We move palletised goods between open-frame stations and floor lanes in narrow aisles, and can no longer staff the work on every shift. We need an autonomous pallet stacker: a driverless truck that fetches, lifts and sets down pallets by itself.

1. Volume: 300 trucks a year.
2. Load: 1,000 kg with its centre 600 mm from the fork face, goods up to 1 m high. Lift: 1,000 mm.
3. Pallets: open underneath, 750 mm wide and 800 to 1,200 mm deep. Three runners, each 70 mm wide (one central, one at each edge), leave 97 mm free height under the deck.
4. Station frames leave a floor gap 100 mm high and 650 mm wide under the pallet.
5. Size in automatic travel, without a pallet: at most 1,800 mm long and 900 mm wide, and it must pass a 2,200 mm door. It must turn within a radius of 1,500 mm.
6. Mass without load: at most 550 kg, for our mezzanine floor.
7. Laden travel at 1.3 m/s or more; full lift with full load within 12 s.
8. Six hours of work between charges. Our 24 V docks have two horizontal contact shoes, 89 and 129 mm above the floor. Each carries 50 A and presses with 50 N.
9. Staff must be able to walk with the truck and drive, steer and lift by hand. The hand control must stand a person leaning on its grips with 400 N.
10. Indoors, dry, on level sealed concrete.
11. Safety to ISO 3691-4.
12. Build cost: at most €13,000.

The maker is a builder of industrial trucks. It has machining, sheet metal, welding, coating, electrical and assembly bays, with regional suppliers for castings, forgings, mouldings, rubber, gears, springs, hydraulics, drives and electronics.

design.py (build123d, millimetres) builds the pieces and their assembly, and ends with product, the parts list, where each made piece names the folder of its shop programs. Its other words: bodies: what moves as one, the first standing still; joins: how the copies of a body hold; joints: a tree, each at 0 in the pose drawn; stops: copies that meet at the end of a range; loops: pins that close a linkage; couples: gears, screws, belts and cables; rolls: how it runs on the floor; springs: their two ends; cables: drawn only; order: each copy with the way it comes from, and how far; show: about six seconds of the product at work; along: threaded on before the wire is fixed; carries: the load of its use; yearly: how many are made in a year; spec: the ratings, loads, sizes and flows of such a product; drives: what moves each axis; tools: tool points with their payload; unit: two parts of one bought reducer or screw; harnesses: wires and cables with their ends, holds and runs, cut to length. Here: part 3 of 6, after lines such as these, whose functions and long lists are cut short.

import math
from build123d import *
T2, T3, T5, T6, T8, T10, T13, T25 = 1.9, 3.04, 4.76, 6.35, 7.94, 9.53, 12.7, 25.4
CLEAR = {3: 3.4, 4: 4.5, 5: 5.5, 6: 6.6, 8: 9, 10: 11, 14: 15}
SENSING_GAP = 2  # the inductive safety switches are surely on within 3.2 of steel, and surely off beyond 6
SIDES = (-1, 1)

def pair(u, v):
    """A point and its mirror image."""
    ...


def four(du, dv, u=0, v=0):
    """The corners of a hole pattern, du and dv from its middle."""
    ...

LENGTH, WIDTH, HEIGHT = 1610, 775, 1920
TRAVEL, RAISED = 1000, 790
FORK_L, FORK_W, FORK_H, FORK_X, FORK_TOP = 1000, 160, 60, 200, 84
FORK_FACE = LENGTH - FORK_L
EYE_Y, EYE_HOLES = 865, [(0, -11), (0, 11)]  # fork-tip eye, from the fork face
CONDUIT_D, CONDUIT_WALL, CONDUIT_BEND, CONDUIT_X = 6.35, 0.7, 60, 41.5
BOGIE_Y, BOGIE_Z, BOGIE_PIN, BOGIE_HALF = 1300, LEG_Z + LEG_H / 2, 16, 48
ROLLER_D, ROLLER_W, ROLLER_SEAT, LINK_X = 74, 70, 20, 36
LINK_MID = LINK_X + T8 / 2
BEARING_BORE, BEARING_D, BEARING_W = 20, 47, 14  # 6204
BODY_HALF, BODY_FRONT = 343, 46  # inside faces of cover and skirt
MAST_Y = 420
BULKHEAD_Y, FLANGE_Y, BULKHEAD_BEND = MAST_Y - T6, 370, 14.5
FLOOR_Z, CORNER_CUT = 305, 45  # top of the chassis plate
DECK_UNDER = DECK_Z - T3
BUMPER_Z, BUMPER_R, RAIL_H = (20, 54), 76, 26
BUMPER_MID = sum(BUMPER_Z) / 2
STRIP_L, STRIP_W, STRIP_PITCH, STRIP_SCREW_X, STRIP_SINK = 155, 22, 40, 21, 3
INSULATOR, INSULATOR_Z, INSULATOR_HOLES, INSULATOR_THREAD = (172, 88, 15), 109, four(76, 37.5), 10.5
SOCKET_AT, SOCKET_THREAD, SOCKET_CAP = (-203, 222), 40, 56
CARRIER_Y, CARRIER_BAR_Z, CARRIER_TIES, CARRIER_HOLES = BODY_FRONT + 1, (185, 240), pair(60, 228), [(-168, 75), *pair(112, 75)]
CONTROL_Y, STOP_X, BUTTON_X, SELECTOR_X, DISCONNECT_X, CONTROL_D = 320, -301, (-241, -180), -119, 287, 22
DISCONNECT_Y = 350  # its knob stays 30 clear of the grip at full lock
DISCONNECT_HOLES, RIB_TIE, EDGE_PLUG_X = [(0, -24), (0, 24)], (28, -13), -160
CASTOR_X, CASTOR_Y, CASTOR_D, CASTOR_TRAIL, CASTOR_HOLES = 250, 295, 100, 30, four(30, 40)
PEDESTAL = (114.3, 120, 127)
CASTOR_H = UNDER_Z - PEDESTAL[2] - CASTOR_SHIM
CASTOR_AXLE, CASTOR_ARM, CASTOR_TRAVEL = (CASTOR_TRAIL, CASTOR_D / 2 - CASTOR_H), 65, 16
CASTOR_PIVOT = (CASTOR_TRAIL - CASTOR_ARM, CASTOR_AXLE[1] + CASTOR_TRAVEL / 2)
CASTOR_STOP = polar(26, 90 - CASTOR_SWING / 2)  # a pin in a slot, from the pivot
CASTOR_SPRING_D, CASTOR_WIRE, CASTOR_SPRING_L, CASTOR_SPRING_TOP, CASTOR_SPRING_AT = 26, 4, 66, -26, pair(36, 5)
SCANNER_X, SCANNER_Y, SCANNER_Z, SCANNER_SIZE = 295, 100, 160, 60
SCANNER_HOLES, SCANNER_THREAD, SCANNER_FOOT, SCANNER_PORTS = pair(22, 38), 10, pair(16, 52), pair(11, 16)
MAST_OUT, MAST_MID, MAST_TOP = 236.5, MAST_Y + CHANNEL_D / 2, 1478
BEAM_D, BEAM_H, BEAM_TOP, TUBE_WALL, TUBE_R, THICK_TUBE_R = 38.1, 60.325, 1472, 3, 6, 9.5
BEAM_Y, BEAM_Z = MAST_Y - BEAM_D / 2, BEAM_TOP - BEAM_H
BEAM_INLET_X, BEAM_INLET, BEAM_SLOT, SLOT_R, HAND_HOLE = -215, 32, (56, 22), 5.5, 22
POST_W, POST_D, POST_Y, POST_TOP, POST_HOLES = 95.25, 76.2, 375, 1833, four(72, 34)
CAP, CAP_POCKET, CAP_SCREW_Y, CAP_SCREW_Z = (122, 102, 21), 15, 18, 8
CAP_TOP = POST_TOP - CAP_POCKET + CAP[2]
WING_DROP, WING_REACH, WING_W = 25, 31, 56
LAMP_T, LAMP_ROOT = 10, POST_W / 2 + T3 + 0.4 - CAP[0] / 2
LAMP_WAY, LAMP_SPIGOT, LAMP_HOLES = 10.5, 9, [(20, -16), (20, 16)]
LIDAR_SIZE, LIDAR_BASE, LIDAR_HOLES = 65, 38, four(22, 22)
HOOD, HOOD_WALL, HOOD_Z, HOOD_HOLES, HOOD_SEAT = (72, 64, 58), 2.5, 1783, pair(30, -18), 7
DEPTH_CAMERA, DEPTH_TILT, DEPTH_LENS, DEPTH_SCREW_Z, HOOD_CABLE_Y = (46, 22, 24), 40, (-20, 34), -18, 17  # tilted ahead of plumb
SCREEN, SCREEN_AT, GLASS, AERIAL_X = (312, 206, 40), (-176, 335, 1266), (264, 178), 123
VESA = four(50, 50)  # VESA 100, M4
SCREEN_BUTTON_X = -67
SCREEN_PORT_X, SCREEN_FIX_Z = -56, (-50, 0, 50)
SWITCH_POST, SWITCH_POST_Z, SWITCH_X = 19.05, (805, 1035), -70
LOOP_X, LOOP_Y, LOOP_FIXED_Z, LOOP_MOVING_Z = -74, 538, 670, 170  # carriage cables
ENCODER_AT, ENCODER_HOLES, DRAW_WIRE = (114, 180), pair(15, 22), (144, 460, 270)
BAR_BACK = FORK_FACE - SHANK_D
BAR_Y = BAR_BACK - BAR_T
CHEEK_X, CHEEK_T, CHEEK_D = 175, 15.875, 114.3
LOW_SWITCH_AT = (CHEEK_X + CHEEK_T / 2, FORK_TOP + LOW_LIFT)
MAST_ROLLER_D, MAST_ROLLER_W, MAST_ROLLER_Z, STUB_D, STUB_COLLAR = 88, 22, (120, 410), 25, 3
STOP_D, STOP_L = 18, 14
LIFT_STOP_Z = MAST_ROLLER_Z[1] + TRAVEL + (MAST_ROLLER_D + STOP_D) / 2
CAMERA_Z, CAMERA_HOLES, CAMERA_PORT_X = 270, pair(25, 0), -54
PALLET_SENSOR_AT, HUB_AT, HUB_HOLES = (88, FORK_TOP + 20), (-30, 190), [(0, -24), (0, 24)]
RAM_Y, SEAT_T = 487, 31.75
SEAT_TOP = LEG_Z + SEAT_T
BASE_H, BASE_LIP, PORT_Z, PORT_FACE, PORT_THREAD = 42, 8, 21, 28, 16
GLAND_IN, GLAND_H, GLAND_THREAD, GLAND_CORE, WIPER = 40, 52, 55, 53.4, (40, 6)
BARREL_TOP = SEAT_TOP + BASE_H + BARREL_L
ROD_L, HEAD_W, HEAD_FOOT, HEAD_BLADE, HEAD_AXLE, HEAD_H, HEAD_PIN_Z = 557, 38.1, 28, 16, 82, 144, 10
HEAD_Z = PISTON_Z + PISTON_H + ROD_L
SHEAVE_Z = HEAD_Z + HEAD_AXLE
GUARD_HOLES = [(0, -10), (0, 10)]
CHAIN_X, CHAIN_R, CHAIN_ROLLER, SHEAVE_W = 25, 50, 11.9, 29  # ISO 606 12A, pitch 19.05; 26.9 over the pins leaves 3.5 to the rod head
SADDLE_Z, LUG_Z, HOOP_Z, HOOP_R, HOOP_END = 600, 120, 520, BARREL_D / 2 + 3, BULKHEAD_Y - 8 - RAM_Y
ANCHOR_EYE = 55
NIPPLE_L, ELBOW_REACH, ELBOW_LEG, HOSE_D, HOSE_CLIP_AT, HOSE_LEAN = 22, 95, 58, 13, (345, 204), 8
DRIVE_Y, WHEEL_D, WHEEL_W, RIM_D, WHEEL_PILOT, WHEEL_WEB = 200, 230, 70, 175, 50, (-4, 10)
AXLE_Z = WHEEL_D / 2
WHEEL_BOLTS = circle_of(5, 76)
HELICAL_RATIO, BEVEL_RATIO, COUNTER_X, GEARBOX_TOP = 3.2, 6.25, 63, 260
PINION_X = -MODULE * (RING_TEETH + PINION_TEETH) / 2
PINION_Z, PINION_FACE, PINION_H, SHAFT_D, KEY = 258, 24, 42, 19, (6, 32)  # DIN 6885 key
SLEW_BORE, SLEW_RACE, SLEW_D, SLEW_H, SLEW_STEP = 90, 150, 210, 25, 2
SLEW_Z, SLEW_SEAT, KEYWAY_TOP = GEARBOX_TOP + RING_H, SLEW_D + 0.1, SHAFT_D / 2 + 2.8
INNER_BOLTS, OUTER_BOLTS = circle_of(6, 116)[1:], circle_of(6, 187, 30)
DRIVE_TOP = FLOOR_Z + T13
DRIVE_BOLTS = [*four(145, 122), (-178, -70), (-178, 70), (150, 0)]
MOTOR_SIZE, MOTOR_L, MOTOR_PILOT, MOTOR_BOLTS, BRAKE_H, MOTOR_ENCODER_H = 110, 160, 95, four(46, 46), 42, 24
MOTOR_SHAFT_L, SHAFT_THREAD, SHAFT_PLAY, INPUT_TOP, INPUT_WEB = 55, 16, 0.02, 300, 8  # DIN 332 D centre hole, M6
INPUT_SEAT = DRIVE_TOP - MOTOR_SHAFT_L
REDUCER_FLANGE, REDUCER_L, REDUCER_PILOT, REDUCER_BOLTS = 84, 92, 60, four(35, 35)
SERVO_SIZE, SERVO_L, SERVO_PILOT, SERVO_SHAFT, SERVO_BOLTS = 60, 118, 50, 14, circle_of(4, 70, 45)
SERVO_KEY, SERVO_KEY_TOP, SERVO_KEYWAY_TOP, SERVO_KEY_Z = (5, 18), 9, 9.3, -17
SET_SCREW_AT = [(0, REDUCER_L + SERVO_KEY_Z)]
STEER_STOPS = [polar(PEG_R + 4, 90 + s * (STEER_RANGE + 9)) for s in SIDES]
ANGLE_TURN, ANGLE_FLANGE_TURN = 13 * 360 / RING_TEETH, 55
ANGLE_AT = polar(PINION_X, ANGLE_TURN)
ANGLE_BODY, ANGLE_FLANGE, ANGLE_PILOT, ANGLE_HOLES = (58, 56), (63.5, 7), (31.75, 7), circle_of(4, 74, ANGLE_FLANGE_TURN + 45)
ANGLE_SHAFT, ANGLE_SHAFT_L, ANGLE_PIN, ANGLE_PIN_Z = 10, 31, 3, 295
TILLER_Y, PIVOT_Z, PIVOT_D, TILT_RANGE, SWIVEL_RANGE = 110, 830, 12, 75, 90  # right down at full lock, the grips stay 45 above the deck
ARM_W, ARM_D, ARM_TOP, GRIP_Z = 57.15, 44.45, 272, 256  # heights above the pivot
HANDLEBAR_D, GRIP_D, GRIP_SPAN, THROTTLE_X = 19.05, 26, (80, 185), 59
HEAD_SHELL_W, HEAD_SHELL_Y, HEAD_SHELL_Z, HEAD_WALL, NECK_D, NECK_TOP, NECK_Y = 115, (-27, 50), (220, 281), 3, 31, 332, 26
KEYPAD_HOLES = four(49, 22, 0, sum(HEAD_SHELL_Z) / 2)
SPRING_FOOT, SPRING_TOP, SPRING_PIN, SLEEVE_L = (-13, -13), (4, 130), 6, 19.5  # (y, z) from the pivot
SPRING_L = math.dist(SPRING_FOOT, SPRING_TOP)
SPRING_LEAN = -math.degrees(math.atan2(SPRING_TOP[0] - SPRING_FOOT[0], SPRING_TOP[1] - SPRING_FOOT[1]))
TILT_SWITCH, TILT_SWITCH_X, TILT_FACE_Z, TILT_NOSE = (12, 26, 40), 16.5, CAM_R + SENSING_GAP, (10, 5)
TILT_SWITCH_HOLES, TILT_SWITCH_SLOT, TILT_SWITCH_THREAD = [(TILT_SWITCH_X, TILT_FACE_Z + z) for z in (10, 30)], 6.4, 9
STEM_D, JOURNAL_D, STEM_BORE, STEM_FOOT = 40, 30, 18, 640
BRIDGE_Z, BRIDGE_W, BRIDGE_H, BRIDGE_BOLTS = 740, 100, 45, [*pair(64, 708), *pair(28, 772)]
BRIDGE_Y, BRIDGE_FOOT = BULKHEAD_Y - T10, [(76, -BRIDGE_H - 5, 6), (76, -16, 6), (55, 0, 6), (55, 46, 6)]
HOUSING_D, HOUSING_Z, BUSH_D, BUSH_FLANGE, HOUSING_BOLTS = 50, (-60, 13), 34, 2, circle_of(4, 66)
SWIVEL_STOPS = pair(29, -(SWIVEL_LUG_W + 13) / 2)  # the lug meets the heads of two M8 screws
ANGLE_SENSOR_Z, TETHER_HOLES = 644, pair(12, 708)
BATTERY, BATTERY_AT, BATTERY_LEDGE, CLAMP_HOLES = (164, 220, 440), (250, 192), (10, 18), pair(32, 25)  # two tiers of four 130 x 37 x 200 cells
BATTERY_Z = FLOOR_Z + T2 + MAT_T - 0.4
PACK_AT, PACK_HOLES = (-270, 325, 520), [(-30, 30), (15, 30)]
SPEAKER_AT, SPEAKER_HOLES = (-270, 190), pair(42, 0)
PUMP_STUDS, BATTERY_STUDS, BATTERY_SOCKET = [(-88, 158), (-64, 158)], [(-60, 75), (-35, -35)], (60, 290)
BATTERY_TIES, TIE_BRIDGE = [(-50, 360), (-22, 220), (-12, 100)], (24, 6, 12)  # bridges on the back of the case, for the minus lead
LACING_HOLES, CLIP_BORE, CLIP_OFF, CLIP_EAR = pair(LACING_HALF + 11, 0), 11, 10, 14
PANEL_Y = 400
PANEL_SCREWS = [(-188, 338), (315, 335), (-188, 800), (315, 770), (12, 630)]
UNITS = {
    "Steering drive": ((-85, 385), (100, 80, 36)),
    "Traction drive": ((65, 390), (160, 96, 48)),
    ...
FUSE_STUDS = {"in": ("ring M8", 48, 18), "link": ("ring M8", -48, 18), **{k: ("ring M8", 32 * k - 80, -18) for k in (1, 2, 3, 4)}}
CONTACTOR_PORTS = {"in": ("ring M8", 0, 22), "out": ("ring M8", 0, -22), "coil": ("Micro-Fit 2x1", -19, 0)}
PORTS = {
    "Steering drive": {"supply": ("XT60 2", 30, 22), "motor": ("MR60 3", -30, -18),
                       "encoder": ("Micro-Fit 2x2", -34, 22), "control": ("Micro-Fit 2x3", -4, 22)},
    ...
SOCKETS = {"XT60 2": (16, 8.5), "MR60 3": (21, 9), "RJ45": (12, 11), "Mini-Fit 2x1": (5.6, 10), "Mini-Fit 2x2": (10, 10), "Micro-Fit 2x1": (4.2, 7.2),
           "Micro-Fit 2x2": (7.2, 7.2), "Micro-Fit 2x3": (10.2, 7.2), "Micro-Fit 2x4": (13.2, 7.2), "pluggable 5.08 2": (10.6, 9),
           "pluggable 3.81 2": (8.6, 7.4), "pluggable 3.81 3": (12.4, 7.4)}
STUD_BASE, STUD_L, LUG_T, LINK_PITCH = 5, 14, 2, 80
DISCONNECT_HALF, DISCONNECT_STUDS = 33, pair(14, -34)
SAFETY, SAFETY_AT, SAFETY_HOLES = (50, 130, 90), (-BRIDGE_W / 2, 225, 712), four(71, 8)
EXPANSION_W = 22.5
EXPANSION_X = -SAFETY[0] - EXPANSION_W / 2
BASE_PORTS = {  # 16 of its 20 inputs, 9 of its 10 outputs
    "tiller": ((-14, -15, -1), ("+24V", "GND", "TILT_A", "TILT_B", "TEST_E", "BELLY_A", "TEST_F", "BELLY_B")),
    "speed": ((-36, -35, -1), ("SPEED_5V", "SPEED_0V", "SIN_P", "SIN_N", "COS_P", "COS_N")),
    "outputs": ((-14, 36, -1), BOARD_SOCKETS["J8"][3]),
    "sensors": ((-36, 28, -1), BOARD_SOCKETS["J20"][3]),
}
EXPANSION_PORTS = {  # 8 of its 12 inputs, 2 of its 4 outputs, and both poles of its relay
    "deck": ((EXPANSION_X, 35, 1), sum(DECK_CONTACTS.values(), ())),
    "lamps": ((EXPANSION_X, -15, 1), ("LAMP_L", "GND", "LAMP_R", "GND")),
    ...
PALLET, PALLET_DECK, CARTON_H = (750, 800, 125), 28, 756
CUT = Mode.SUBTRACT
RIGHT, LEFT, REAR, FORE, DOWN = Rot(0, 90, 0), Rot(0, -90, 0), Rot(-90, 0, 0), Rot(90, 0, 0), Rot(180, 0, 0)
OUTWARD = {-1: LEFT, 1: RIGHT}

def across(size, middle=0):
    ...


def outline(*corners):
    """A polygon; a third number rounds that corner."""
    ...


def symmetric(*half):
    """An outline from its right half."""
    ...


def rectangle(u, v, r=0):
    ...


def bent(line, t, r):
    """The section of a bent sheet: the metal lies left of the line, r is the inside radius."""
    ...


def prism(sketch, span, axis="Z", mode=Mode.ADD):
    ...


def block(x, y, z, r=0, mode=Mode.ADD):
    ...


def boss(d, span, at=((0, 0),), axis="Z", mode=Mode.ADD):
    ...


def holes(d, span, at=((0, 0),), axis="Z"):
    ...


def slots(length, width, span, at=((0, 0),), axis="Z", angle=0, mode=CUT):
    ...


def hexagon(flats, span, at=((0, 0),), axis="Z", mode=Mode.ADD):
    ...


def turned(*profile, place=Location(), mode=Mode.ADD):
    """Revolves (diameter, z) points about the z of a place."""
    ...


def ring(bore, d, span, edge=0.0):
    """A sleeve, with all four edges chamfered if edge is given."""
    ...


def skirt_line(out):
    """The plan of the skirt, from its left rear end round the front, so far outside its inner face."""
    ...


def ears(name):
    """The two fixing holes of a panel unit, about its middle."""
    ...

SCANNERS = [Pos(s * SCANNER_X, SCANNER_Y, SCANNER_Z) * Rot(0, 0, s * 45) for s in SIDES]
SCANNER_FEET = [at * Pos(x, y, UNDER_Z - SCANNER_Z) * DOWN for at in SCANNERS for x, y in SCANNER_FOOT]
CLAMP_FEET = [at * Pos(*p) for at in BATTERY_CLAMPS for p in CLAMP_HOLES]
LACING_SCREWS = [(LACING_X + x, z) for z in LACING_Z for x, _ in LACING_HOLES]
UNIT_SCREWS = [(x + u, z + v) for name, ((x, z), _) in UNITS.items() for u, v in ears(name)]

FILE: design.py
def make_blanking_plug():
    with BuildPart() as part:
        turned((0, -TUBE_WALL - 1), (HAND_HOLE - 1, -TUBE_WALL - 1), (HAND_HOLE + 0.6, -TUBE_WALL), (HAND_HOLE + 0.6, 0), (26, 0), (25, 1.2), (0, 1.2))
    return part.part


def make_post_bush():
    with BuildPart() as part:
        block(across(SWITCH_POST - 1), across(SWITCH_POST - 1), (-2, 0), 3)
        block(across(SWITCH_POST - 3), across(SWITCH_POST - 3), (0, 10), 1.5)
        holes(4, (-2, 10))
    return part.part


def make_tie_mount():
    with BuildPart() as part:
        block(across(19), across(19), (0, 1.5), 2)
        block(across(7), across(9), (0, 5))
        block(across(7), across(5), (1.5, 3.5), mode=CUT)
    return part.part


def make_conduit_clip(bore=CLIP_BORE):
    with BuildPart() as part:
        boss(bore + 5, across(12), [(0, CLIP_OFF)])
        block((-4, CLIP_EAR + 5), (0, 3), across(12))
        holes(bore, across(12), [(0, CLIP_OFF)])
        holes(CLEAR[4], (0, 3), [(CLIP_EAR, 0)], "Y")
    return part.part


# =========================== Bought units ===========================
def studs(d, face, at, axis="Z", way=1):
    """Terminal studs, each on a hexagon that the lug lies on."""
    hexagon({6: 10, 8: 13}[d], (face, face + way * STUD_BASE), at, axis)
    boss(d, (face, face + way * (STUD_BASE + STUD_L)), at, axis)


def make_load_roller():
    side, seat, bore = ROLLER_W / 2, ROLLER_SEAT, BEARING_D - 0.01
    with BuildPart() as part:
        turned((bore, -side), (ROLLER_D, -side, 3), (ROLLER_D, side, 3), (bore, side), (bore, seat), (41, seat), (41, -seat), (bore, -seat))
    return part.part


def make_castor_plate():
    with BuildPart() as part:
        block(across(85), across(105), (-6, 0), 8)
        holes(CLEAR[10], (-6, 0), CASTOR_HOLES)
        turned((0, -6), (70, -6), (70, -18), (20, -18), (20, -26.2), (34, -26.2), (34, -31), (0, -31))
    return part.part


def make_castor_fork():
    (y, z), top = CASTOR_PIVOT, CASTOR_SPRING_TOP
    with BuildPart() as part:
        boss(72, (top, -18))
        boss(CASTOR_SPRING_D + 3, (top, -18), CASTOR_SPRING_AT)
        boss(CASTOR_SPRING_D - 2 * CASTOR_WIRE - 2, (top - 6, top), CASTOR_SPRING_AT)
        prism(outline((y - 12, -18, 6), (y - 12, z - 12, 11), (y + 12, z - 12, 11), (y + 12, -18)), across(31.6), "X")
        holes(12.1, across(32), [CASTOR_PIVOT], "X")
        slots(2 * CASTOR_STOP[0] + 8, 8.6, across(32), [(y, z + CASTOR_STOP[1])], "X")
        holes(20.1, (top, -18))
    return part.part


def make_castor_arm():
    (y, z), (axle_y, axle_z), seat = CASTOR_PIVOT, CASTOR_AXLE, CASTOR_SPRING_TOP - CASTOR_SPRING_L
    with BuildPart() as part:
        for s in SIDES:
            prism(outline((y - 12, z - 12, 10), (axle_y + 13, axle_z - 13, 11), (axle_y + 13, axle_z + 13, 11), (y + 10, z + 35, 8), (y - 8, z + 35, 8)),
                  (s * 16, s * 21), "X")
        boss(CASTOR_SPRING_D + 8, (seat - 7, seat), CASTOR_SPRING_AT)
        boss(CASTOR_SPRING_D - 2 * CASTOR_WIRE - 3, (seat, seat + 5), CASTOR_SPRING_AT)
        boss(12, across(42), [CASTOR_PIVOT, CASTOR_AXLE], "X")
        boss(8, across(42), [(y + CASTOR_STOP[0], z + CASTOR_STOP[1])], "X")
    return part.part


def make_castor_wheel():
    with BuildPart() as part:
        turned((12.1, -15.8), (30, -15.8), (34, -8), (76, -8), (80, -15), (CASTOR_D, -15, 5),
               (CASTOR_D, 15, 5), (80, 15), (76, 8), (34, 8), (30, 15.8), (12.1, 15.8))
    return part.part


def make_mast_roller():
    with BuildPart() as part:
        turned((40.1, 0), (MAST_ROLLER_D, 0, 1.5), (MAST_ROLLER_D, MAST_ROLLER_W, 1.5), (40.1, MAST_ROLLER_W))
    return part.part


def make_chain_anchor():
    with BuildPart() as part:
        boss(14, (-20, ANCHOR_EYE - 16))
        prism(symmetric((9, ANCHOR_EYE - 18), (9, ANCHOR_EYE + 9, 8.5)), across(17.6), "X")
        holes(6, across(18), [(0, ANCHOR_EYE)], "X")
    return part.part


def make_burst_valve():
    with BuildPart() as part:
        turned((0, -12), (PORT_THREAD, -12), (PORT_THREAD, 0), (22, 0), (22, 1.5), (14, 1.5), (14, NIPPLE_L), (0, NIPPLE_L))
        hexagon(22, (1.5, 11))
        holes(6, (-12, NIPPLE_L))
    return part.part


def make_hose_elbow():
    """The origin is the end of the burst valve's nipple; the ferrule points to -x."""
    with BuildPart() as part:
        with BuildLine() as path:
            FilletPolyline((0, 0), (0, -ELBOW_REACH), (-ELBOW_LEG, -ELBOW_REACH), radius=20)
        with BuildSketch(Plane.XZ):
            Circle(5)
            Circle(3, mode=CUT)
        sweep(path=path.line)
        hexagon(19, (-5, 9), axis="Y")
        holes(14, (0, 9), axis="Y")
        holes(6, (-5, 0), axis="Y")
        turned((9, 0), (17, 0), (17, 32), (9, 32), place=Pos(-ELBOW_LEG, -ELBOW_REACH) * RIGHT)
    return part.part


def make_tyre():
    side, primed = WHEEL_W / 2, RIM_D + 0.05
    with BuildPart() as part:
        turned((primed, -side), (WHEEL_D, 2 - side, 7), (WHEEL_D, side - 2, 7), (primed, side))
    return part.part


def make_gearbox_housing():
    """The origin is on the floor, on the steering axis."""
    axle, counter, head = [(0, AXLE_Z)], [(COUNTER_X, 0)], (WHEEL_D + 5, GEARBOX_TOP)
    with BuildPart() as part:
        boss(140, head)
        boss(110, (head[0], GEARBOX_TOP - 0.5), counter)
        turned((0, GEARBOX_TOP), (SLEW_BORE - 0.05, GEARBOX_TOP), (SLEW_BORE - 0.05, SLEW_Z + 11), (SLEW_BORE - 2, SLEW_Z + 12), (0, SLEW_Z + 12))
        boss(142, (41, 100), axle, "X")
        prism(symmetric((69, AXLE_Z + 16), (38, head[0] + 2)), (41, 100), "X")
        turned((0, 23), (84, 23), (118, 41), (118, 100), (110, 106), (0, 106), place=Pos(0, 0, AXLE_Z) * RIGHT)
        # Rooms for the gears and shafts
        holes(99, (239, 256), counter)
        holes(34.1, (239, SLEW_Z + 12))
        holes(24.1, (AXLE_Z + 40, 240), counter)
        holes(130, (50, 92), axle, "X")
        holes(45.1, (23, 100), axle, "X")
        holes(8, (GEARBOX_TOP - 16, GEARBOX_TOP), INNER_BOLTS)
    return part.part


def make_gearbox_input():
    """The helical pinion comes loose with the gearbox. It slips over the motor's keyed shaft, and a screw draws it against the shaft's end."""
    with BuildPart() as part:
        turned((0, 239.1), (28, 239.1), (30, 240.1), (30, 256), (32, 256), (34, 257), (34, INPUT_TOP),
               (SHAFT_D + 1, INPUT_TOP), (SHAFT_D, INPUT_TOP - 0.5), (SHAFT_D, INPUT_SEAT), (0, INPUT_SEAT))
        block((0, KEYWAY_TOP), across(KEY[0]), (INPUT_SEAT, INPUT_TOP), mode=CUT)
        holes(CLEAR[6], (0, INPUT_SEAT))
        holes(11, (0, INPUT_SEAT - INPUT_WEB))
    return part.part


def make_countershaft():
    """Helical wheel and bevel pinion, drawn at their pitch sizes."""
    with BuildPart() as part:
        turned((0, AXLE_Z + 42), (13.4, AXLE_Z + 42), (20, AXLE_Z + 62.5), (20, AXLE_Z + 66),
               (24, AXLE_Z + 66), (24, 239.1), (95.6, 239.1), (95.6, 255.9), (0, 255.9))
    return part.part


def make_gearbox_output():
    face, pilot = WHEEL_WEB[1], WHEEL_PILOT - 0.05
    with BuildPart() as part:
        turned((0, 0), (pilot - 2, 0), (pilot, 1), (pilot, face), (100, face), (100, 22.9),
               (45, 22.9), (45, 70), (84, 70), (125, 73.3), (125, 91.9), (45, 91.9), (45, 99), (0, 99))
        holes(10, (face, 23), WHEEL_BOLTS)
    return part.part


def make_slewing_inner():
    with BuildPart() as part:
        ring(SLEW_BORE, SLEW_RACE - 0.1, (0, SLEW_H), 1)
        holes(CLEAR[8], (0, SLEW_H), INNER_BOLTS)
        holes(14.5, (SLEW_H - 9, SLEW_H), INNER_BOLTS)
    return part.part


def make_slewing_outer():
    with BuildPart() as part:
        ring(SLEW_RACE, SLEW_D, (0, SLEW_H), 0.6)
        holes(8, (0, SLEW_H), OUTER_BOLTS)
    return part.part


def servo_frame(size, length, pilot, bolts, screw, shaft, gap, stack):
    """A square servo stator with its flange, pilot and air gap."""
    block(across(size), across(size), (0, length), size / 14)
    boss(pilot - 0.04, (-3, 0))
    for x, y in bolts:
        block((x - math.copysign(screw, x), 2 * x), (y - math.copysign(screw, y), 2 * y), (1.5 * screw, length), screw / 2, CUT)
    holes(CLEAR[screw], (0, length), bolts)
    holes(shaft + 0.1, (-3, length))
    holes(gap, stack)


def make_traction_stator():
    with BuildPart() as part:
        servo_frame(MOTOR_SIZE, MOTOR_L, MOTOR_PILOT, MOTOR_BOLTS, 8, SHAFT_D, 55, (39.9, 120.1))
        block(across(70), (MOTOR_SIZE / 2, MOTOR_SIZE / 2 + 16), (110, 150), 3)
        boss(14, (MOTOR_SIZE / 2, MOTOR_SIZE / 2 + 25), [(x, 130) for x in (-20, 0, 20)], "Y")
    return part.part


def make_traction_rotor():
    end, top, seat = -MOTOR_SHAFT_L, MOTOR_L + BRAKE_H + 8, SHAFT_D - SHAFT_PLAY
    with BuildPart() as part:
        turned((0, end), (seat - 2, end), (seat, end + 1), (seat, -5), (SHAFT_D, -5),
               (SHAFT_D, 40), (54, 40), (54, 120), (SHAFT_D, 120), (SHAFT_D, top), (0, top))
        slots(KEY[1], KEY[0], (0, SHAFT_D / 2 + 2.5), [(0, -36)], "X", 90, Mode.ADD)
        holes(6, (end, end + SHAFT_THREAD))
    return part.part


def make_traction_brake():
    with BuildPart() as part:
        turned((30, 0), (102, 0), (102, BRAKE_H, 3), (30, BRAKE_H), (30, 14.2), (80, 14.2), (80, 5.8), (30, 5.8))
        boss(10, (-56, -44), [(0, 26)], "X")
    return part.part


def make_motor_encoder(d, safety=False):
    with BuildPart() as part:
        turned((22, 0), (d, 0), (d, MOTOR_ENCODER_H, 4), (0, MOTOR_ENCODER_H), (0, 10), (22, 10))
        boss(11, (d / 2 - 3, d / 2 + 8), [(0, MOTOR_ENCODER_H / 2)], "Y")
        if safety:
            boss(11, (-d / 2 - 8, 3 - d / 2), [(0, MOTOR_ENCODER_H / 2)], "X")
    return part.part


def make_reducer_case():
    with BuildPart() as part:
        block(across(REDUCER_FLANGE), across(REDUCER_FLANGE), (0, 10), 6)
        boss(REDUCER_PILOT - 0.04, (-12, 0))
        boss(70, (10, 62))
        block(across(62), across(62), (62, REDUCER_L), 7)
        holes(25.1, (-12, 13))
        holes(56, (12.9, 58))
        holes(30.1, (58, REDUCER_L))
        holes(SERVO_PILOT, (REDUCER_L - 4, REDUCER_L))
        holes(CLEAR[6], (0, 10), REDUCER_BOLTS)
        holes(5, (REDUCER_L - 12, REDUCER_L), SERVO_BOLTS)
        holes(8, (0, REDUCER_FLANGE), SET_SCREW_AT, "X")  # a key reaches the input hub's set screw
    return part.part


def make_reducer_output():
    end, shoulder = PINION_Z + 1 - DRIVE_TOP, PINION_Z + PINION_H - DRIVE_TOP
    with BuildPart() as part:
        turned((0, end + 16), (6, end + 16), (6, end), (SHAFT_D - 2, end), (SHAFT_D - 0.02, end + 1),
               (SHAFT_D - 0.02, shoulder), (25, shoulder), (25, 13), (54, 13), (54, 34), (0, 34))
        slots(KEY[1], KEY[0], (SHAFT_D / 2 - 3.5, SHAFT_D), [(0, shoulder - PINION_H / 2)], "X", 90)
    return part.part


def make_reducer_input():
    with BuildPart() as part:
        turned((0, 34.1), (14, 34.1), (14, 56), (30, 56), (30, 86), (SERVO_SHAFT + 1, 86), (SERVO_SHAFT, 85.5), (SERVO_SHAFT, 62), (0, 62))
        block((0, SERVO_KEYWAY_TOP), across(SERVO_KEY[0]), (62, 86), mode=CUT)
        holes(4, (0, 15), SET_SCREW_AT, "X")
    return part.part


def make_steering_stator():
    with BuildPart() as part:
        servo_frame(SERVO_SIZE, SERVO_L, SERVO_PILOT, SERVO_BOLTS, 5, SERVO_SHAFT, 31, (29.9, 80.1))
        boss(16, (SERVO_SIZE / 2, SERVO_SIZE / 2 + 10), [(0, 40)], "Y")
    return part.part


def make_steering_rotor():
    seat = SERVO_SHAFT - SHAFT_PLAY
    with BuildPart() as part:
        turned((0, -28), (seat - 2, -28), (seat, -27), (seat, -4), (SERVO_SHAFT, -4), (SERVO_SHAFT, 30), (30, 30),
               (30, 80), (SERVO_SHAFT, 80), (SERVO_SHAFT, SERVO_L + 8), (0, SERVO_L + 8))
        slots(SERVO_KEY[1], SERVO_KEY[0], (0, SERVO_KEY_TOP), [(0, SERVO_KEY_Z)], "X", 90, Mode.ADD)
    return part.part


def make_angle_encoder():
    (d, length), (flange, t) = ANGLE_BODY, ANGLE_FLANGE
    with BuildPart() as part:
        prism(Rot(0, 0, ANGLE_FLANGE_TURN) * rectangle(across(flange), across(flange), 5.5), (0, t))
        boss(ANGLE_PILOT[0] - 0.04, (-ANGLE_PILOT[1], 0))
        turned((0, t), (d, t), (d, length - 8, 3), (13, length - 8), (13, length), (0, length))
        holes(CLEAR[4], (0, t), ANGLE_HOLES)
        holes(ANGLE_SHAFT + 0.1, (-ANGLE_PILOT[1], 20))
        holes(25, (19.9, 24.1))
    return part.part


def make_angle_encoder_shaft():
    d = ANGLE_SHAFT - 0.02
    with BuildPart() as part:
        turned((0, -ANGLE_SHAFT_L), (d - 1.2, -ANGLE_SHAFT_L), (d, 0.6 - ANGLE_SHAFT_L), (d, 20), (24, 20), (24, 24), (0, 24))
        holes(ANGLE_PIN, across(ANGLE_SHAFT), [(0, ANGLE_PIN_Z - DRIVE_TOP)], "Y")
    return part.part


def make_barrel_sensor(length):
    """M12 x 1 body; z = 0 is the sensing face."""
    with BuildPart() as part:
        turned((0, 0), (11, 0), (12, 0.5), (12, length - 4), (7, length), (0, length))
    return part.part


def make_pack_manifold():
    back = BULKHEAD_Y - PACK_AT[1]
    with BuildPart() as part:
        block(across(112), (-60, back), (0, 60), 3)
        holes(10, (back - 18, back), PACK_HOLES, "Y")
        hexagon(22, (56, 66), [(-10, 20)], "X")
        block((66, 86), (-20, 0), (2, 30), 3)  # elbow of the pressure port
        hexagon(19, (-78, -60), [(-28, 30)], "Y")  # relief valve
        boss(56, (-70, 0))  # gear pump
    return part.part


def make_oil_tank():
    with BuildPart() as part:
        block(across(122), (-95, 72), (-208, 0), 14)
        block(across(116), (-92, 69), (-205, -3), 11, CUT)
        holes(60, (-3, 0))
        boss(26, (0, 12), [(0, -78)])
    return part.part


def make_pump_motor():
    with BuildPart() as part:
        turned((0, 60), (112, 60), (112, 205, 10), (0, 205))
        block((-25, 25), (-100, -48), (100, 190), 4)  # start contactor
        studs(8, 25, PUMP_STUDS, "X")
    return part.part


def make_lowering_valve():
    with BuildPart() as part:
        turned((0, 0), (22, 0), (22, 8), (36, 8), (36, 48), (14, 48), (14, 56), (0, 56))
        boss(10, (0, 24), [(0, 28)], "X")
    return part.part


def make_flow_regulator():
    """A cartridge behind the lowering valve: 3 l/min under any load, which is 50 mm/s at the forks."""
    with BuildPart() as part:
        hexagon(19, (0, 9))
        boss(12, (9, 16))
    return part.part


def make_battery():
    (w, d, h), (ledge, high) = BATTERY, BATTERY_LEDGE
    with BuildPart() as part:
        prism(rectangle(across(w), (0, h), 4), across(d), "Y")
        block(across(w - 20), across(d + 2 * ledge - 4), (0, high))
        studs(8, h, BATTERY_STUDS)
        for x, z in BATTERY_TIES:
            block(across(TIE_BRIDGE[2], x), (d / 2, d / 2 + TIE_BRIDGE[1]), across(TIE_BRIDGE[0], z))
            block(across(TIE_BRIDGE[2], x), (d / 2, d / 2 + TIE_BRIDGE[1] - 2), across(TIE_BRIDGE[0] / 2, z), mode=CUT)
        block((-w / 2, 7 - w / 2), *[across(7.2, c) for c in BATTERY_SOCKET], mode=CUT)
        prism(bent([(50, h), (50, h + 30), (-50, h + 30), (-50, h)], 6, 6), across(18), "X")
    return part.part

def make_panel_unit(name):
    """A drive, computer or switchgear case on its foot plate, with its studs and sockets."""
    w, h, d = UNITS[name][1]
    with BuildPart() as part:
        block(across(w), across(h + 24), (0, 3), 3)
        block(across(w), across(h), (0, d), 3)
        holes(CLEAR[4], (0, 3), ears(name))
        for kind, u, v in PORTS[name].values():
            if kind in SOCKETS:
                block(*map(across, SOCKETS[kind], (u, v)), (d - 3, d), mode=CUT)
            else:
                studs(int(kind[-1]), d, [(u, v)])
        if name == "Computer":
            for v in range(-16, 17, 8):
                block(across(w), (v - 2, v + 2), (d - 10, d), mode=CUT)
        if "fuses" in name:
            for k in (1, 2, 3, 4):
                block((FUSE_STUDS[k][1] - 8, FUSE_STUDS[k][1] + 8), across(11), (d, d + 4), 1)
        if "contactor" in name:
            block((-10, w / 2), across(18), (d, d + 16), 3)
    return part.part


def safety_case(span, ports):
    """The terminal plugs go into its top and its underside."""
    _, length, h = SAFETY
    prism(rectangle(across(length), across(h), 3), span, "X")
    for (x, y, side), nets in ports.values():
        block(across(7.4, x), across(3.81 * len(nets) + 1, y), (side * (h / 2 - 3), side * h / 2), mode=CUT)


def make_safety_controller():
    """Its foot lies on x = 0."""
    with BuildPart() as part:
        prism(rectangle(across(SAFETY[1] + 24), across(32), 3), (-3, 0), "X")
        safety_case((-SAFETY[0], 0), BASE_PORTS)
        holes(CLEAR[4], (-3, 0), SAFETY_HOLES, "X")
    return part.part


def make_safety_expansion():
    """Latches onto the base unit's side and its bus."""
    with BuildPart() as part:
        safety_case(across(EXPANSION_W, EXPANSION_X), EXPANSION_PORTS)
    return part.part


def make_tilt_switch():
    """Its round sensing face lies on the arm's middle plane and looks at the pivot."""
    (w, d, h), front, neck = TILT_SWITCH, TUBE_WALL - ARM_D / 2, TILT_FACE_Z + TILT_NOSE[1]
    with BuildPart() as part:
        block(across(w, TILT_SWITCH_X), (front, front + d), (neck, TILT_FACE_Z + h), 1)
        boss(TILT_NOSE[0], (TILT_FACE_Z, neck), [(TILT_SWITCH_X, 0)])
        holes(3, (front, front + TILT_SWITCH_THREAD), TILT_SWITCH_HOLES, "Y")
    return part.part


def make_speaker():
    with BuildPart() as part:
        slots(98, 30, (0, 3), mode=Mode.ADD)
        turned((0, 0), (66, 0), (66, 40, 3), (56, 40), (20, 30), (0, 33))
        holes(CLEAR[4], (0, 3), SPEAKER_HOLES)
    return part.part


def make_panel_control(*head):
    """A 22 mm control: its head above z = 0, its threaded body below."""
    with BuildPart() as part:
        turned((0, -32), (18, -32), (18, -18), (CONTROL_D, -18), (CONTROL_D, 0), *head)
    return part.part


def make_disconnect():
    with BuildPart() as part:
        block(across(54), across(2 * DISCONNECT_HALF), (-52, 0), 5)
        boss(CONTROL_D, (0, 12))
        boss(8, (12, 30))
        holes(5, (-10, 0), DISCONNECT_HOLES)
        studs(8, -DISCONNECT_HALF, DISCONNECT_STUDS, "Y", -1)
    return part.part


def make_disconnect_knob():
    with BuildPart() as part:
        turned((8, 0), (29, 0), (32, 33, 3), (59, 35, 3), (59, 48, 6), (0, 51), (0, 20), (8, 20))
    return part.part


def make_charging_socket():
    with BuildPart() as part:
        turned((0, -38), (36, -38), (36, -16), (SOCKET_THREAD, -16), (SOCKET_THREAD, 0), (SOCKET_CAP, 0), (SOCKET_CAP, 8, 2), (0, 8))
    return part.part


def make_safety_edge():
    half = WIDTH / 2
    with BuildPart() as part:
        prism(symmetric((half, 0, BUMPER_R), (half, MAST_Y)), BUMPER_Z)
        fillet(part.edges().filter_by(Axis.Z, reverse=True).filter_by_position(Axis.Y, -1, MAST_Y - 1), 13)
        line = skirt_line(T3 + T5)
        prism(outline(line[0], *[(*p, 5 + T5) for p in line[1:-1]], line[-1]), BUMPER_Z, mode=CUT)
        boss(8, (BODY_FRONT - 10, BODY_FRONT + 2), [(EDGE_PLUG_X, BUMPER_MID)], "Y")  # M8 socket
    return part.part


def make_scanner():
    with BuildPart() as part:
        block(across(SCANNER_SIZE), across(SCANNER_SIZE), (0, 46), 4)
        boss(12, (SCANNER_SIZE / 2, SCANNER_SIZE / 2 + 10), SCANNER_PORTS, "Y")
        holes(4, (SCANNER_SIZE / 2 - SCANNER_THREAD, SCANNER_SIZE / 2), SCANNER_HOLES, "Y")
    return part.part


def make_scanner_window():
    with BuildPart() as part:
        turned((0, 0), (54, 0), (47, -36, 3), (0, -36))
    return part.part


def make_lidar():
    with BuildPart() as part:
        block(across(LIDAR_SIZE), across(LIDAR_SIZE), (0, LIDAR_BASE), 5)
        boss(12, (-10, 0))
        holes(4, (0, 8), LIDAR_HOLES)
    return part.part


def make_lidar_window():
    top = HEIGHT - CAP_TOP - LIDAR_BASE
    with BuildPart() as part:
        turned((0, 0), (56, 0), (46, top - 12), (58, top - 10), (58, top - 5), (40, top), (0, top))
    return part.part


def make_lidar_port_cover():
    with BuildPart() as part:
        prism(symmetric((19, 0), (15, 16, 2)), (-10, 0), "Y")
    return part.part


def make_turn_lamp():
    """A clear slab under a wing that shines from its edges; its socket is in a spigot that lines the hole in the post."""
    mouth = LAMP_ROOT - LAMP_SPIGOT
    with BuildPart() as part:
        prism(outline((LAMP_ROOT, 0), (LAMP_ROOT, -LAMP_T), (WING_REACH - 2, -LAMP_T, 2), (WING_REACH, 0)), across(WING_W - 6), "Y")
        holes(CLEAR[3], (-LAMP_T, 0), LAMP_HOLES)
        holes(6.5, (-LAMP_T, 3 - LAMP_T), LAMP_HOLES)
        boss(LAMP_WAY - 1, (mouth, LAMP_ROOT), [(0, -LAMP_T / 2)], "X")
        block((mouth, mouth + 3), across(6.2), across(4.8, -LAMP_T / 2), mode=CUT)  # JST PH socket
    return part.part


def make_depth_camera():
    """It looks along z; the RJ45 socket is in its back."""
    w, h, d = DEPTH_CAMERA
    with BuildPart() as part:
        block(across(w), across(h), (-d, 0), 3)
        holes(10, (-1, 0), pair(11, 0))
        block(*map(across, SOCKETS["RJ45"]), (-d, 3 - d), mode=CUT)
        for s in SIDES:
            holes(3, (s * (w / 2 - 6), s * w / 2), [(0, DEPTH_SCREW_Z)], "X")
    return part.part


def make_pallet_camera():
    with BuildPart() as part:
        block(across(132), across(34), (0, 26), 8)
        boss(10, (-6, 0), [(CAMERA_PORT_X, 0)])
        holes(14, (25, 26), [(x, 0) for x in (-42, 0, 42)])
        holes(4, (0, 8), CAMERA_HOLES)
    return part.part


def make_sensor_hub():
    with BuildPart() as part:
        block(across(30), across(60), (0, 4), 4)
        block(across(30), across(36), (0, 16), 2)
        holes(CLEAR[4], (0, 4), HUB_HOLES)
    return part.part


def make_fork_eye():
    with BuildPart() as part:
        block(across(14), across(34), (-30, 0), 2)
        boss(10, (17, 18), [(0, -23)], "Y")
        holes(4, (-8, 0), EYE_HOLES)
    return part.part


def make_limit_switch():
    with BuildPart() as part:
        block(across(SWITCH_POST + 2), across(SWITCH_POST), (0, 34), 2)
        block(across(15), across(15), (-16, 0), 2)
        holes(4, (0, 8), [(0, -8)], "Y")
    return part.part


def make_height_encoder():
    with BuildPart() as part:
        prism(rectangle((-26, 42), across(64), 5), (0, 54), "Y")
        boss(10, (32, 40), [(DRAW_WIRE[0] - ENCODER_AT[0], DRAW_WIRE[1] - MAST_Y)])
        boss(12, (-12, 0), axis="Y")
        holes(5, (0, 10), ENCODER_HOLES, "Y")
    return part.part


def make_screen():
    w, h, d = SCREEN
    with BuildPart() as part:
        block(across(w), across(h), (0, d), 3)
        block(across(GLASS[0] + 2.4), across(GLASS[1] + 2.4), (d - 3, d), mode=CUT)
        holes(4, (0, 9), VESA)
        boss(12, (-8, 0), [(SCREEN_PORT_X, 0)])
        turned((0, 0), (11, 0), (11, 11, 3), (0, 11), place=Pos(SCREEN_BUTTON_X, h / 2, 12) * REAR)  # its on and off button
        holes(6, (h / 2 - 8, h / 2), pair(AERIAL_X, 12), "Y")
    return part.part


def make_screen_glass():
    with BuildPart() as part:
        block(across(GLASS[0]), across(GLASS[1]), (0, 2))
    return part.part


def make_aerial():
    with BuildPart() as part:
        turned((0, -6), (6, -6), (6, 0), (11, 0), (10, 6), (5, 8), (4.5, 48, 2), (0, 48))
    return part.part


def make_angle_sensor():
    half, reach = BRIDGE_W / 2, TETHER_HOLES[0][1] - ANGLE_SENSOR_Z
    with BuildPart() as part:
        ring(38.1, 66, (0, 22))
        block((28, half + 2), across(36), (4, 18))
        block((half, half + 2), across(36), (4, reach + 7))
        holes(CLEAR[4] + 1, (half, half + 2), [(y, reach) for y, _ in TETHER_HOLES], "X")
    return part.part


def make_encoder_hub():
    with BuildPart() as part:
        ring(JOURNAL_D, 38, (0, 30))
        holes(4, (-19, 0), [(0, 26)], "Y")
    return part.part


def make_set_screw(d, length):
    with BuildPart() as part:
        turned((0, -length), (0.75 * d, -length), (d, d / 8 - length), (d, 0), (0, 0))
        hexagon(d / 2, (-d / 2, 0), mode=CUT)
    return part.part


def make_spring_rod():
    with BuildPart() as part:
        turned((0, 5), (6, 5), (6, 74), (12, 74), (12, 80), (0, 80))
        boss(13, across(6.4), axis="X")
        holes(SPRING_PIN + 0.1, across(7), axis="X")
    return part.part


def make_spring_barrel():
    with BuildPart() as part:
        turned((6.1, 62), (15, 62), (15, SPRING_L - 11), (7, SPRING_L - 9), (7, SPRING_L - 5),
               (0, SPRING_L - 5), (0, 114), (12.1, 114), (12.1, 70), (6.1, 70))
        boss(13, across(10.6), [(0, SPRING_L)], "X")
        holes(SPRING_PIN + 0.1, across(11), [(0, SPRING_L)], "X")
    return part.part


def make_grip():
    (start, end), bore = GRIP_SPAN, HANDLEBAR_D - 0.6
    with BuildPart() as part:
        turned((bore, start), (GRIP_D, start), (GRIP_D, end - 10), (GRIP_D + 4, end - 8),
               (GRIP_D + 4, end, 4), (0, end), (0, end - 4), (bore, end - 4))
    return part.part


def make_throttle():
    with BuildPart() as part:
        turned((HANDLEBAR_D, THROTTLE_X), (38, THROTTLE_X, 2), (38, GRIP_SPAN[0] - 8, 3), (30, GRIP_SPAN[0] - 1), (HANDLEBAR_D, GRIP_SPAN[0] - 1))
    return part.part


def make_belly_button():
    with BuildPart() as part:
        turned((0, -24), (CONTROL_D, -24), (CONTROL_D, 0), (NECK_D, 0), (NECK_D, 5), (NECK_D - 3, 5), (NECK_D - 3, 19, 5), (0, 19))
        prism(symmetric((CONTROL_D / 2 - 0.5, -12), (CONTROL_D / 2 + 0.6, -HEAD_WALL - 0.1)), across(4), "Y")  # snap-in barbs
        block(across(10.2), across(4.8, 3), (-24, -21), mode=CUT)  # JST PH socket
    return part.part


def make_keypad():
    middle = sum(HEAD_SHELL_Z) / 2
    with BuildPart() as part:
        prism(rectangle(across(HEAD_SHELL_W), HEAD_SHELL_Z, 8), (0, 3), "Y")
        prism(rectangle(across(84), (middle - 22, middle + 22), 6), (3, 9), "Y")
        boss(20, (9, 12), [(x, middle) for x in (-26, 0, 26)], "Y")
        holes(3.2, (0, 3), KEYPAD_HOLES, "Y")
    return part.part


def make_pallet():
    w, length, h = PALLET
    with BuildPart() as part:
        block(across(w), (0, length), (0, PALLET_DECK))
        for x in (35 - w / 2, 0, w / 2 - 35):
            block((x - 35, x + 35), (0, length), (PALLET_DECK - h, 0))
    return part.part


def make_carton():
    with BuildPart() as part:
        block(across(PALLET[0]), (0, PALLET[1]), (0, CARTON_H), 3)
        block(across(PALLET[0] - 12), (6, PALLET[1] - 6), (6, CARTON_H - 6), mode=CUT)
    return part.part


# =========================== Assembly ===========================
def on_panel(x, z, out=0):
    return Pos(x, PANEL_Y - out, z) * FORE


def on_unit(name, key, out=0):
    ((x, z), (_, _, depth)), (_, u, v) = UNITS[name], PORTS[name][key]
    return on_panel(x + u, z + v, depth + out)


def placed(shape, places):
    return [place * shape for place in places]


CARRIAGE = Pos(0, 0, RAISED)
DRIVE = Pos(0, DRIVE_Y, 0)
WHEEL = Pos(0, DRIVE_Y, AXLE_Z) * RIGHT
MOTOR = Pos(0, DRIVE_Y, DRIVE_TOP)
REDUCER = Pos(PINION_X, DRIVE_Y, DRIVE_TOP)
SERVO = REDUCER * Pos(0, 0, REDUCER_L)
ANGLE_ENCODER = MOTOR * Pos(*ANGLE_AT)
TIE_MOUNT = SERVO * Pos(9, -SERVO_SIZE / 2, SERVO_L - 24) * FORE
ANGLE_AXIS = DRIVE * Pos(*ANGLE_AT) * Rot(0, 0, ANGLE_TURN)
TILLER = Pos(0, TILLER_Y, PIVOT_Z)
GAS_SPRING = TILLER * Pos(0, *SPRING_FOOT) * Rot(SPRING_LEAN, 0, 0)
CONTACTS = Pos(0, CARRIER_Y - T3, INSULATOR_Z) * FORE
STRIP_FACE = INSULATOR[2] - STRIP_SINK + T5
POST_FACE = Pos(0, POST_Y - POST_D / 2, HOOD_Z) * FORE
WINGS = [Pos(s * CAP[0] / 2, POST_Y, POST_TOP - CAP_SCREW_Z) * Rot(0, 0, 90 - s * 90) for s in SIDES]
LAMPS = [at * Pos(0, 0, -WING_DROP) for at in WINGS]
SWITCH_TOP = (SWITCH_X, MAST_Y + SWITCH_POST / 2, SWITCH_POST_Z[1])
LOW_SWITCH, LOW_SWITCH_NUT = (Pos(LOW_SWITCH_AT[0], y, LOW_SWITCH_AT[1]) * FORE for y in (BAR_Y - CHEEK_D - SENSING_GAP, BULKHEAD_Y))
LOOP_CLIPS = [Pos(LOOP_X, MAST_Y, LOOP_FIXED_Z), CARRIAGE * Pos(LOOP_X - CLIP_OFF, LOOP_Y, LOOP_MOVING_Z) * Rot(0, 0, -90)]
FORKS = [CARRIAGE * Pos(s * FORK_X, FORK_FACE, FORK_TOP) for s in SIDES]
ROLLER_AT = [(s * FORK_X, BOGIE_Y + t * BOGIE_HALF, ROLLER_D / 2) for s in SIDES for t in SIDES]
ROLLER_BEARINGS = [Pos(*at) * OUTWARD[s] * Pos(0, 0, ROLLER_SEAT) for at in ROLLER_AT for s in SIDES]
CASTORS = [Pos(s * CASTOR_X, CASTOR_Y, CASTOR_H) for s in SIDES]
CASTOR_AXLES = [at * Pos(0, *CASTOR_AXLE) for at in CASTORS]
CASTOR_SPRINGS = [at * Pos(*p, CASTOR_SPRING_TOP) * DOWN for at in CASTORS for p in CASTOR_SPRING_AT]
BOGIE_LINKS = [Pos(s * FORK_X + t * LINK_MID, BOGIE_Y, BOGIE_Z) for s in SIDES for t in SIDES]
CONDUITS = [at * Pos(0, 0, -T6 - CONDUIT_D / 2) * Rot(0, 90 + s * 90, 0) for s, at in zip(SIDES, FORKS)]
ELBOW = Pos(0, RAM_Y - PORT_FACE - NIPPLE_L, SEAT_TOP + PORT_Z)
HOSE_CLIP = Pos(PEDESTAL[0] / 2 - CASTOR_X, *HOSE_CLIP_AT) * Rot(-HOSE_LEAN, 0, 0) * Rot(0, 0, -90) * Pos(-CLIP_EAR, 0)
SEAT_GROMMET = Pos(0, BEAM_Y, BEAM_TOP)
SOCKET = Pos(SOCKET_AT[0], CARRIER_Y, SOCKET_AT[1])
STUBS = [CARRIAGE * Pos(s * (CHEEK_X + CHEEK_T), MAST_MID, z) * OUTWARD[s] for s in SIDES for z in MAST_ROLLER_Z]
STOP_SLEEVES = [*[Pos(s * (MAST_OUT - T13), MAST_MID, LIFT_STOP_Z) * OUTWARD[-s] for s in SIDES],
                *[DRIVE * Pos(x, y, FLOOR_Z) * DOWN for x, y in STEER_STOPS]]
GLAND = Pos(0, RAM_Y, BARREL_TOP - GLAND_IN)
SHEAVES = [Pos(0, RAM_Y, SHEAVE_Z) * OUTWARD[s] for s in SIDES]
ANCHORS = [Pos(s * CHAIN_X, y, z) for y, z in ((RAM_Y - CHAIN_R, SADDLE_Z), (RAM_Y + CHAIN_R, LUG_Z + RAISED)) for s in SIDES]
LINKS = [(UNITS[name][0][0], UNITS[name][0][1] + s * (CONTACTOR_PORTS["in"][2] + LINK_PITCH / 2))
         for name, s in (("Main contactor", 1), ("Main contactor", -1), ("Charge contactor", 1))]
LINK_OUT = UNITS["Main contactor"][1][2] + STUD_BASE

# Terminal studs: the face that a cable lug lies on
LINKED = {"Supply fuses": (1, 4), "Drive fuses": ("link",), "Main contactor": ("in", "out"), "Charge contactor": ("in",)}
WIRED = {"Supply fuses": ("link", 2, 3), "Drive fuses": (1, 2, 3, 4), "Charge contactor": ("out",),
         "Return bar": tuple(PORTS["Return bar"]), "Traction drive": ("plus", "minus", "U", "V", "W")}
PANEL_LUGS = {d: [on_unit(name, key, STUD_BASE) for name, keys in WIRED.items() for key in keys if PORTS[name][key][0] == f"ring M{d}"]
              for d in (6, 8)}
BATTERY_TOP = Pos(*BATTERY_AT, BATTERY_Z + BATTERY[2])
BATTERY_LUGS = [BATTERY_TOP * Pos(*at, STUD_BASE) for at in BATTERY_STUDS]
PUMP_LUGS = [Pos(*PACK_AT) * Pos(25 + STUD_BASE, *at) * RIGHT for at in PUMP_STUDS]
DISCONNECT_LUGS = [Pos(DISCONNECT_X + x, DISCONNECT_Y - DISCONNECT_HALF - STUD_BASE, DECK_UNDER + z) * FORE for x, z in DISCONNECT_STUDS]
STRIP_LUGS = {k: CONTACTS * Pos(*four(STRIP_SCREW_X, STRIP_PITCH / 2)[k - 1], -5.2) * DOWN for k in (1, 2, 4)}
# The faces that the terminals' spring washers lie on
TERMINALS = {8: [at * Pos(0, 0, LUG_T) for at in PANEL_LUGS[8] + PUMP_LUGS + DISCONNECT_LUGS + BATTERY_LUGS],
             6: [at * Pos(0, 0, LUG_T) for at in [*PANEL_LUGS[6], *STRIP_LUGS.values()]]}
LINK_ENDS = [on_panel(x, z + v, LINK_OUT + T3) for x, z in LINKS for v in across(LINK_PITCH)]

# Screws: standard, thread, length, and where each head bears
SCREWS = {
    "Castor screw": ("ISO4762", 10, 20, [at * Pos(x, y, -6) * DOWN for at in CASTORS for x, y in CASTOR_HOLES]),
    "Wheel screw": ("ISO4762", 10, 25, [WHEEL * Pos(x, y, WHEEL_WEB[0]) * DOWN for x, y in WHEEL_BOLTS]),
    "Ring screw": ("ISO4762", 8, 50, [DRIVE * Pos(x, y, SLEW_Z + SLEW_H - 9) for x, y in INNER_BOLTS]),
    "Slewing screw": ("ISO4762", 8, 25, [MOTOR * Pos(*p) for p in OUTER_BOLTS]),
    "Motor screw": ("ISO4762", 8, 20, [MOTOR * Pos(x, y, 12) for x, y in MOTOR_BOLTS]),
    "Input screw": ("ISO4762", 6, 20, [DRIVE * Pos(0, 0, INPUT_SEAT - INPUT_WEB) * DOWN]),
    "Reducer screw": ("ISO4762", 6, 20, [REDUCER * Pos(x, y, 10) for x, y in REDUCER_BOLTS]),
    "Servo screw": ("ISO4762", 5, 16, [SERVO * Pos(x, y, 7.5) for x, y in SERVO_BOLTS]),
    "Pinion screw": ("ISO4762", 6, 12, [Pos(PINION_X, DRIVE_Y, PINION_Z - 2) * DOWN]),
    "Angle encoder screw": ("ISO4762", 4, 16, [ANGLE_ENCODER * Pos(*p, ANGLE_FLANGE[1]) for p in ANGLE_HOLES]),
    "Drive screw": ("ISO4762", 10, 25, [MOTOR * Pos(*p) for p in DRIVE_BOLTS]),
    "Stop screw": ("ISO4762", 10, 25, [at * Pos(0, 0, STOP_L) for at in STOP_SLEEVES]),
    "Guard screw": ("ISO7380", 6, 12, [Pos(x, RAM_Y + y, HEAD_Z + HEAD_H + T2) for x, y in GUARD_HOLES]),
    "Pack screw": ("ISO4762", 10, 20, [Pos(PACK_AT[0] + x, MAST_Y, PACK_AT[2] + z) * REAR for x, z in PACK_HOLES]),
    "Encoder screw": ("ISO4762", 5, 12, [Pos(ENCODER_AT[0] + x, BULKHEAD_Y, ENCODER_AT[1] + z) * FORE for x, z in ENCODER_HOLES]),
    "Wire peg": ("ISO4762", 6, 50, [CARRIAGE * Pos(DRAW_WIRE[0] - 4, *DRAW_WIRE[1:]) * LEFT]),
    "Switch screw": ("ISO7380", 4, 8, [Pos(*SWITCH_TOP) * Pos(0, SWITCH_POST / 2, -8) * REAR]),
    "Eye screw": ("ISO10642", 4, 12, [at * Pos(x, EYE_Y + y) for at in FORKS for x, y in EYE_HOLES]),
    "Camera screw": ("ISO4762", 4, 12, [CARRIAGE * Pos(x, BAR_BACK, CAMERA_Z + z) * FORE for x, z in CAMERA_HOLES]),
    "Hub screw": ("ISO7380", 4, 8, [CARRIAGE * Pos(HUB_AT[0] + x, BAR_BACK - 4, HUB_AT[1] + z) * FORE for x, z in HUB_HOLES]),
    "Bridge screw": ("ISO4762", 8, 16, [Pos(x, BRIDGE_Y - T6, z) * FORE for x, z in BRIDGE_BOLTS]),
    "Housing screw": ("ISO7380", 6, 25, [Pos(x, TILLER_Y + y, BRIDGE_Z + HOUSING_Z[1]) for x, y in HOUSING_BOLTS]),
    "Swivel stop screw": ("ISO4762", 8, 12, [Pos(x, TILLER_Y + y, BRIDGE_Z + HOUSING_Z[1]) for x, y in SWIVEL_STOPS]),
    "Tether screw": ("ISO7380", 4, 8, [Pos(BRIDGE_W / 2 + 2, TILLER_Y + y, z) * RIGHT for y, z in TETHER_HOLES]),
    "Keypad screw": ("TAPPING", 2.9, 13, [TILLER * Pos(x, HEAD_SHELL_Y[1] + 3, z) * REAR for x, z in KEYPAD_HOLES]),
    "Scanner screw": ("ISO4762", 4, 12, [at * Pos(x, SCANNER_SIZE / 2 + T3, z) * REAR for at in SCANNERS for x, z in SCANNER_HOLES]),
    "Scanner foot screw": ("ISO7380", 6, 12, [at * Pos(0, 0, T3) for at in SCANNER_FEET]),
    "Clamp screw": ("ISO7380", 6, 12, [at * Pos(0, 0, T2) for at in CLAMP_FEET]),
    "Speaker screw": ("ISO7380", 4, 8, [Pos(SPEAKER_AT[0] + x, SPEAKER_AT[1] + y, FLOOR_Z + 3) for x, y in SPEAKER_HOLES]),
    "Panel screw": ("ISO4762", 6, 20, [on_panel(*p) for p in PANEL_SCREWS]),
    "Unit screw": ("ISO7380", 4, 8, [on_panel(x, z, 3) for x, z in UNIT_SCREWS]),
    "Lacing screw": ("ISO7380", 4, 8, [on_panel(x, z, T2) for x, z in LACING_SCREWS]),
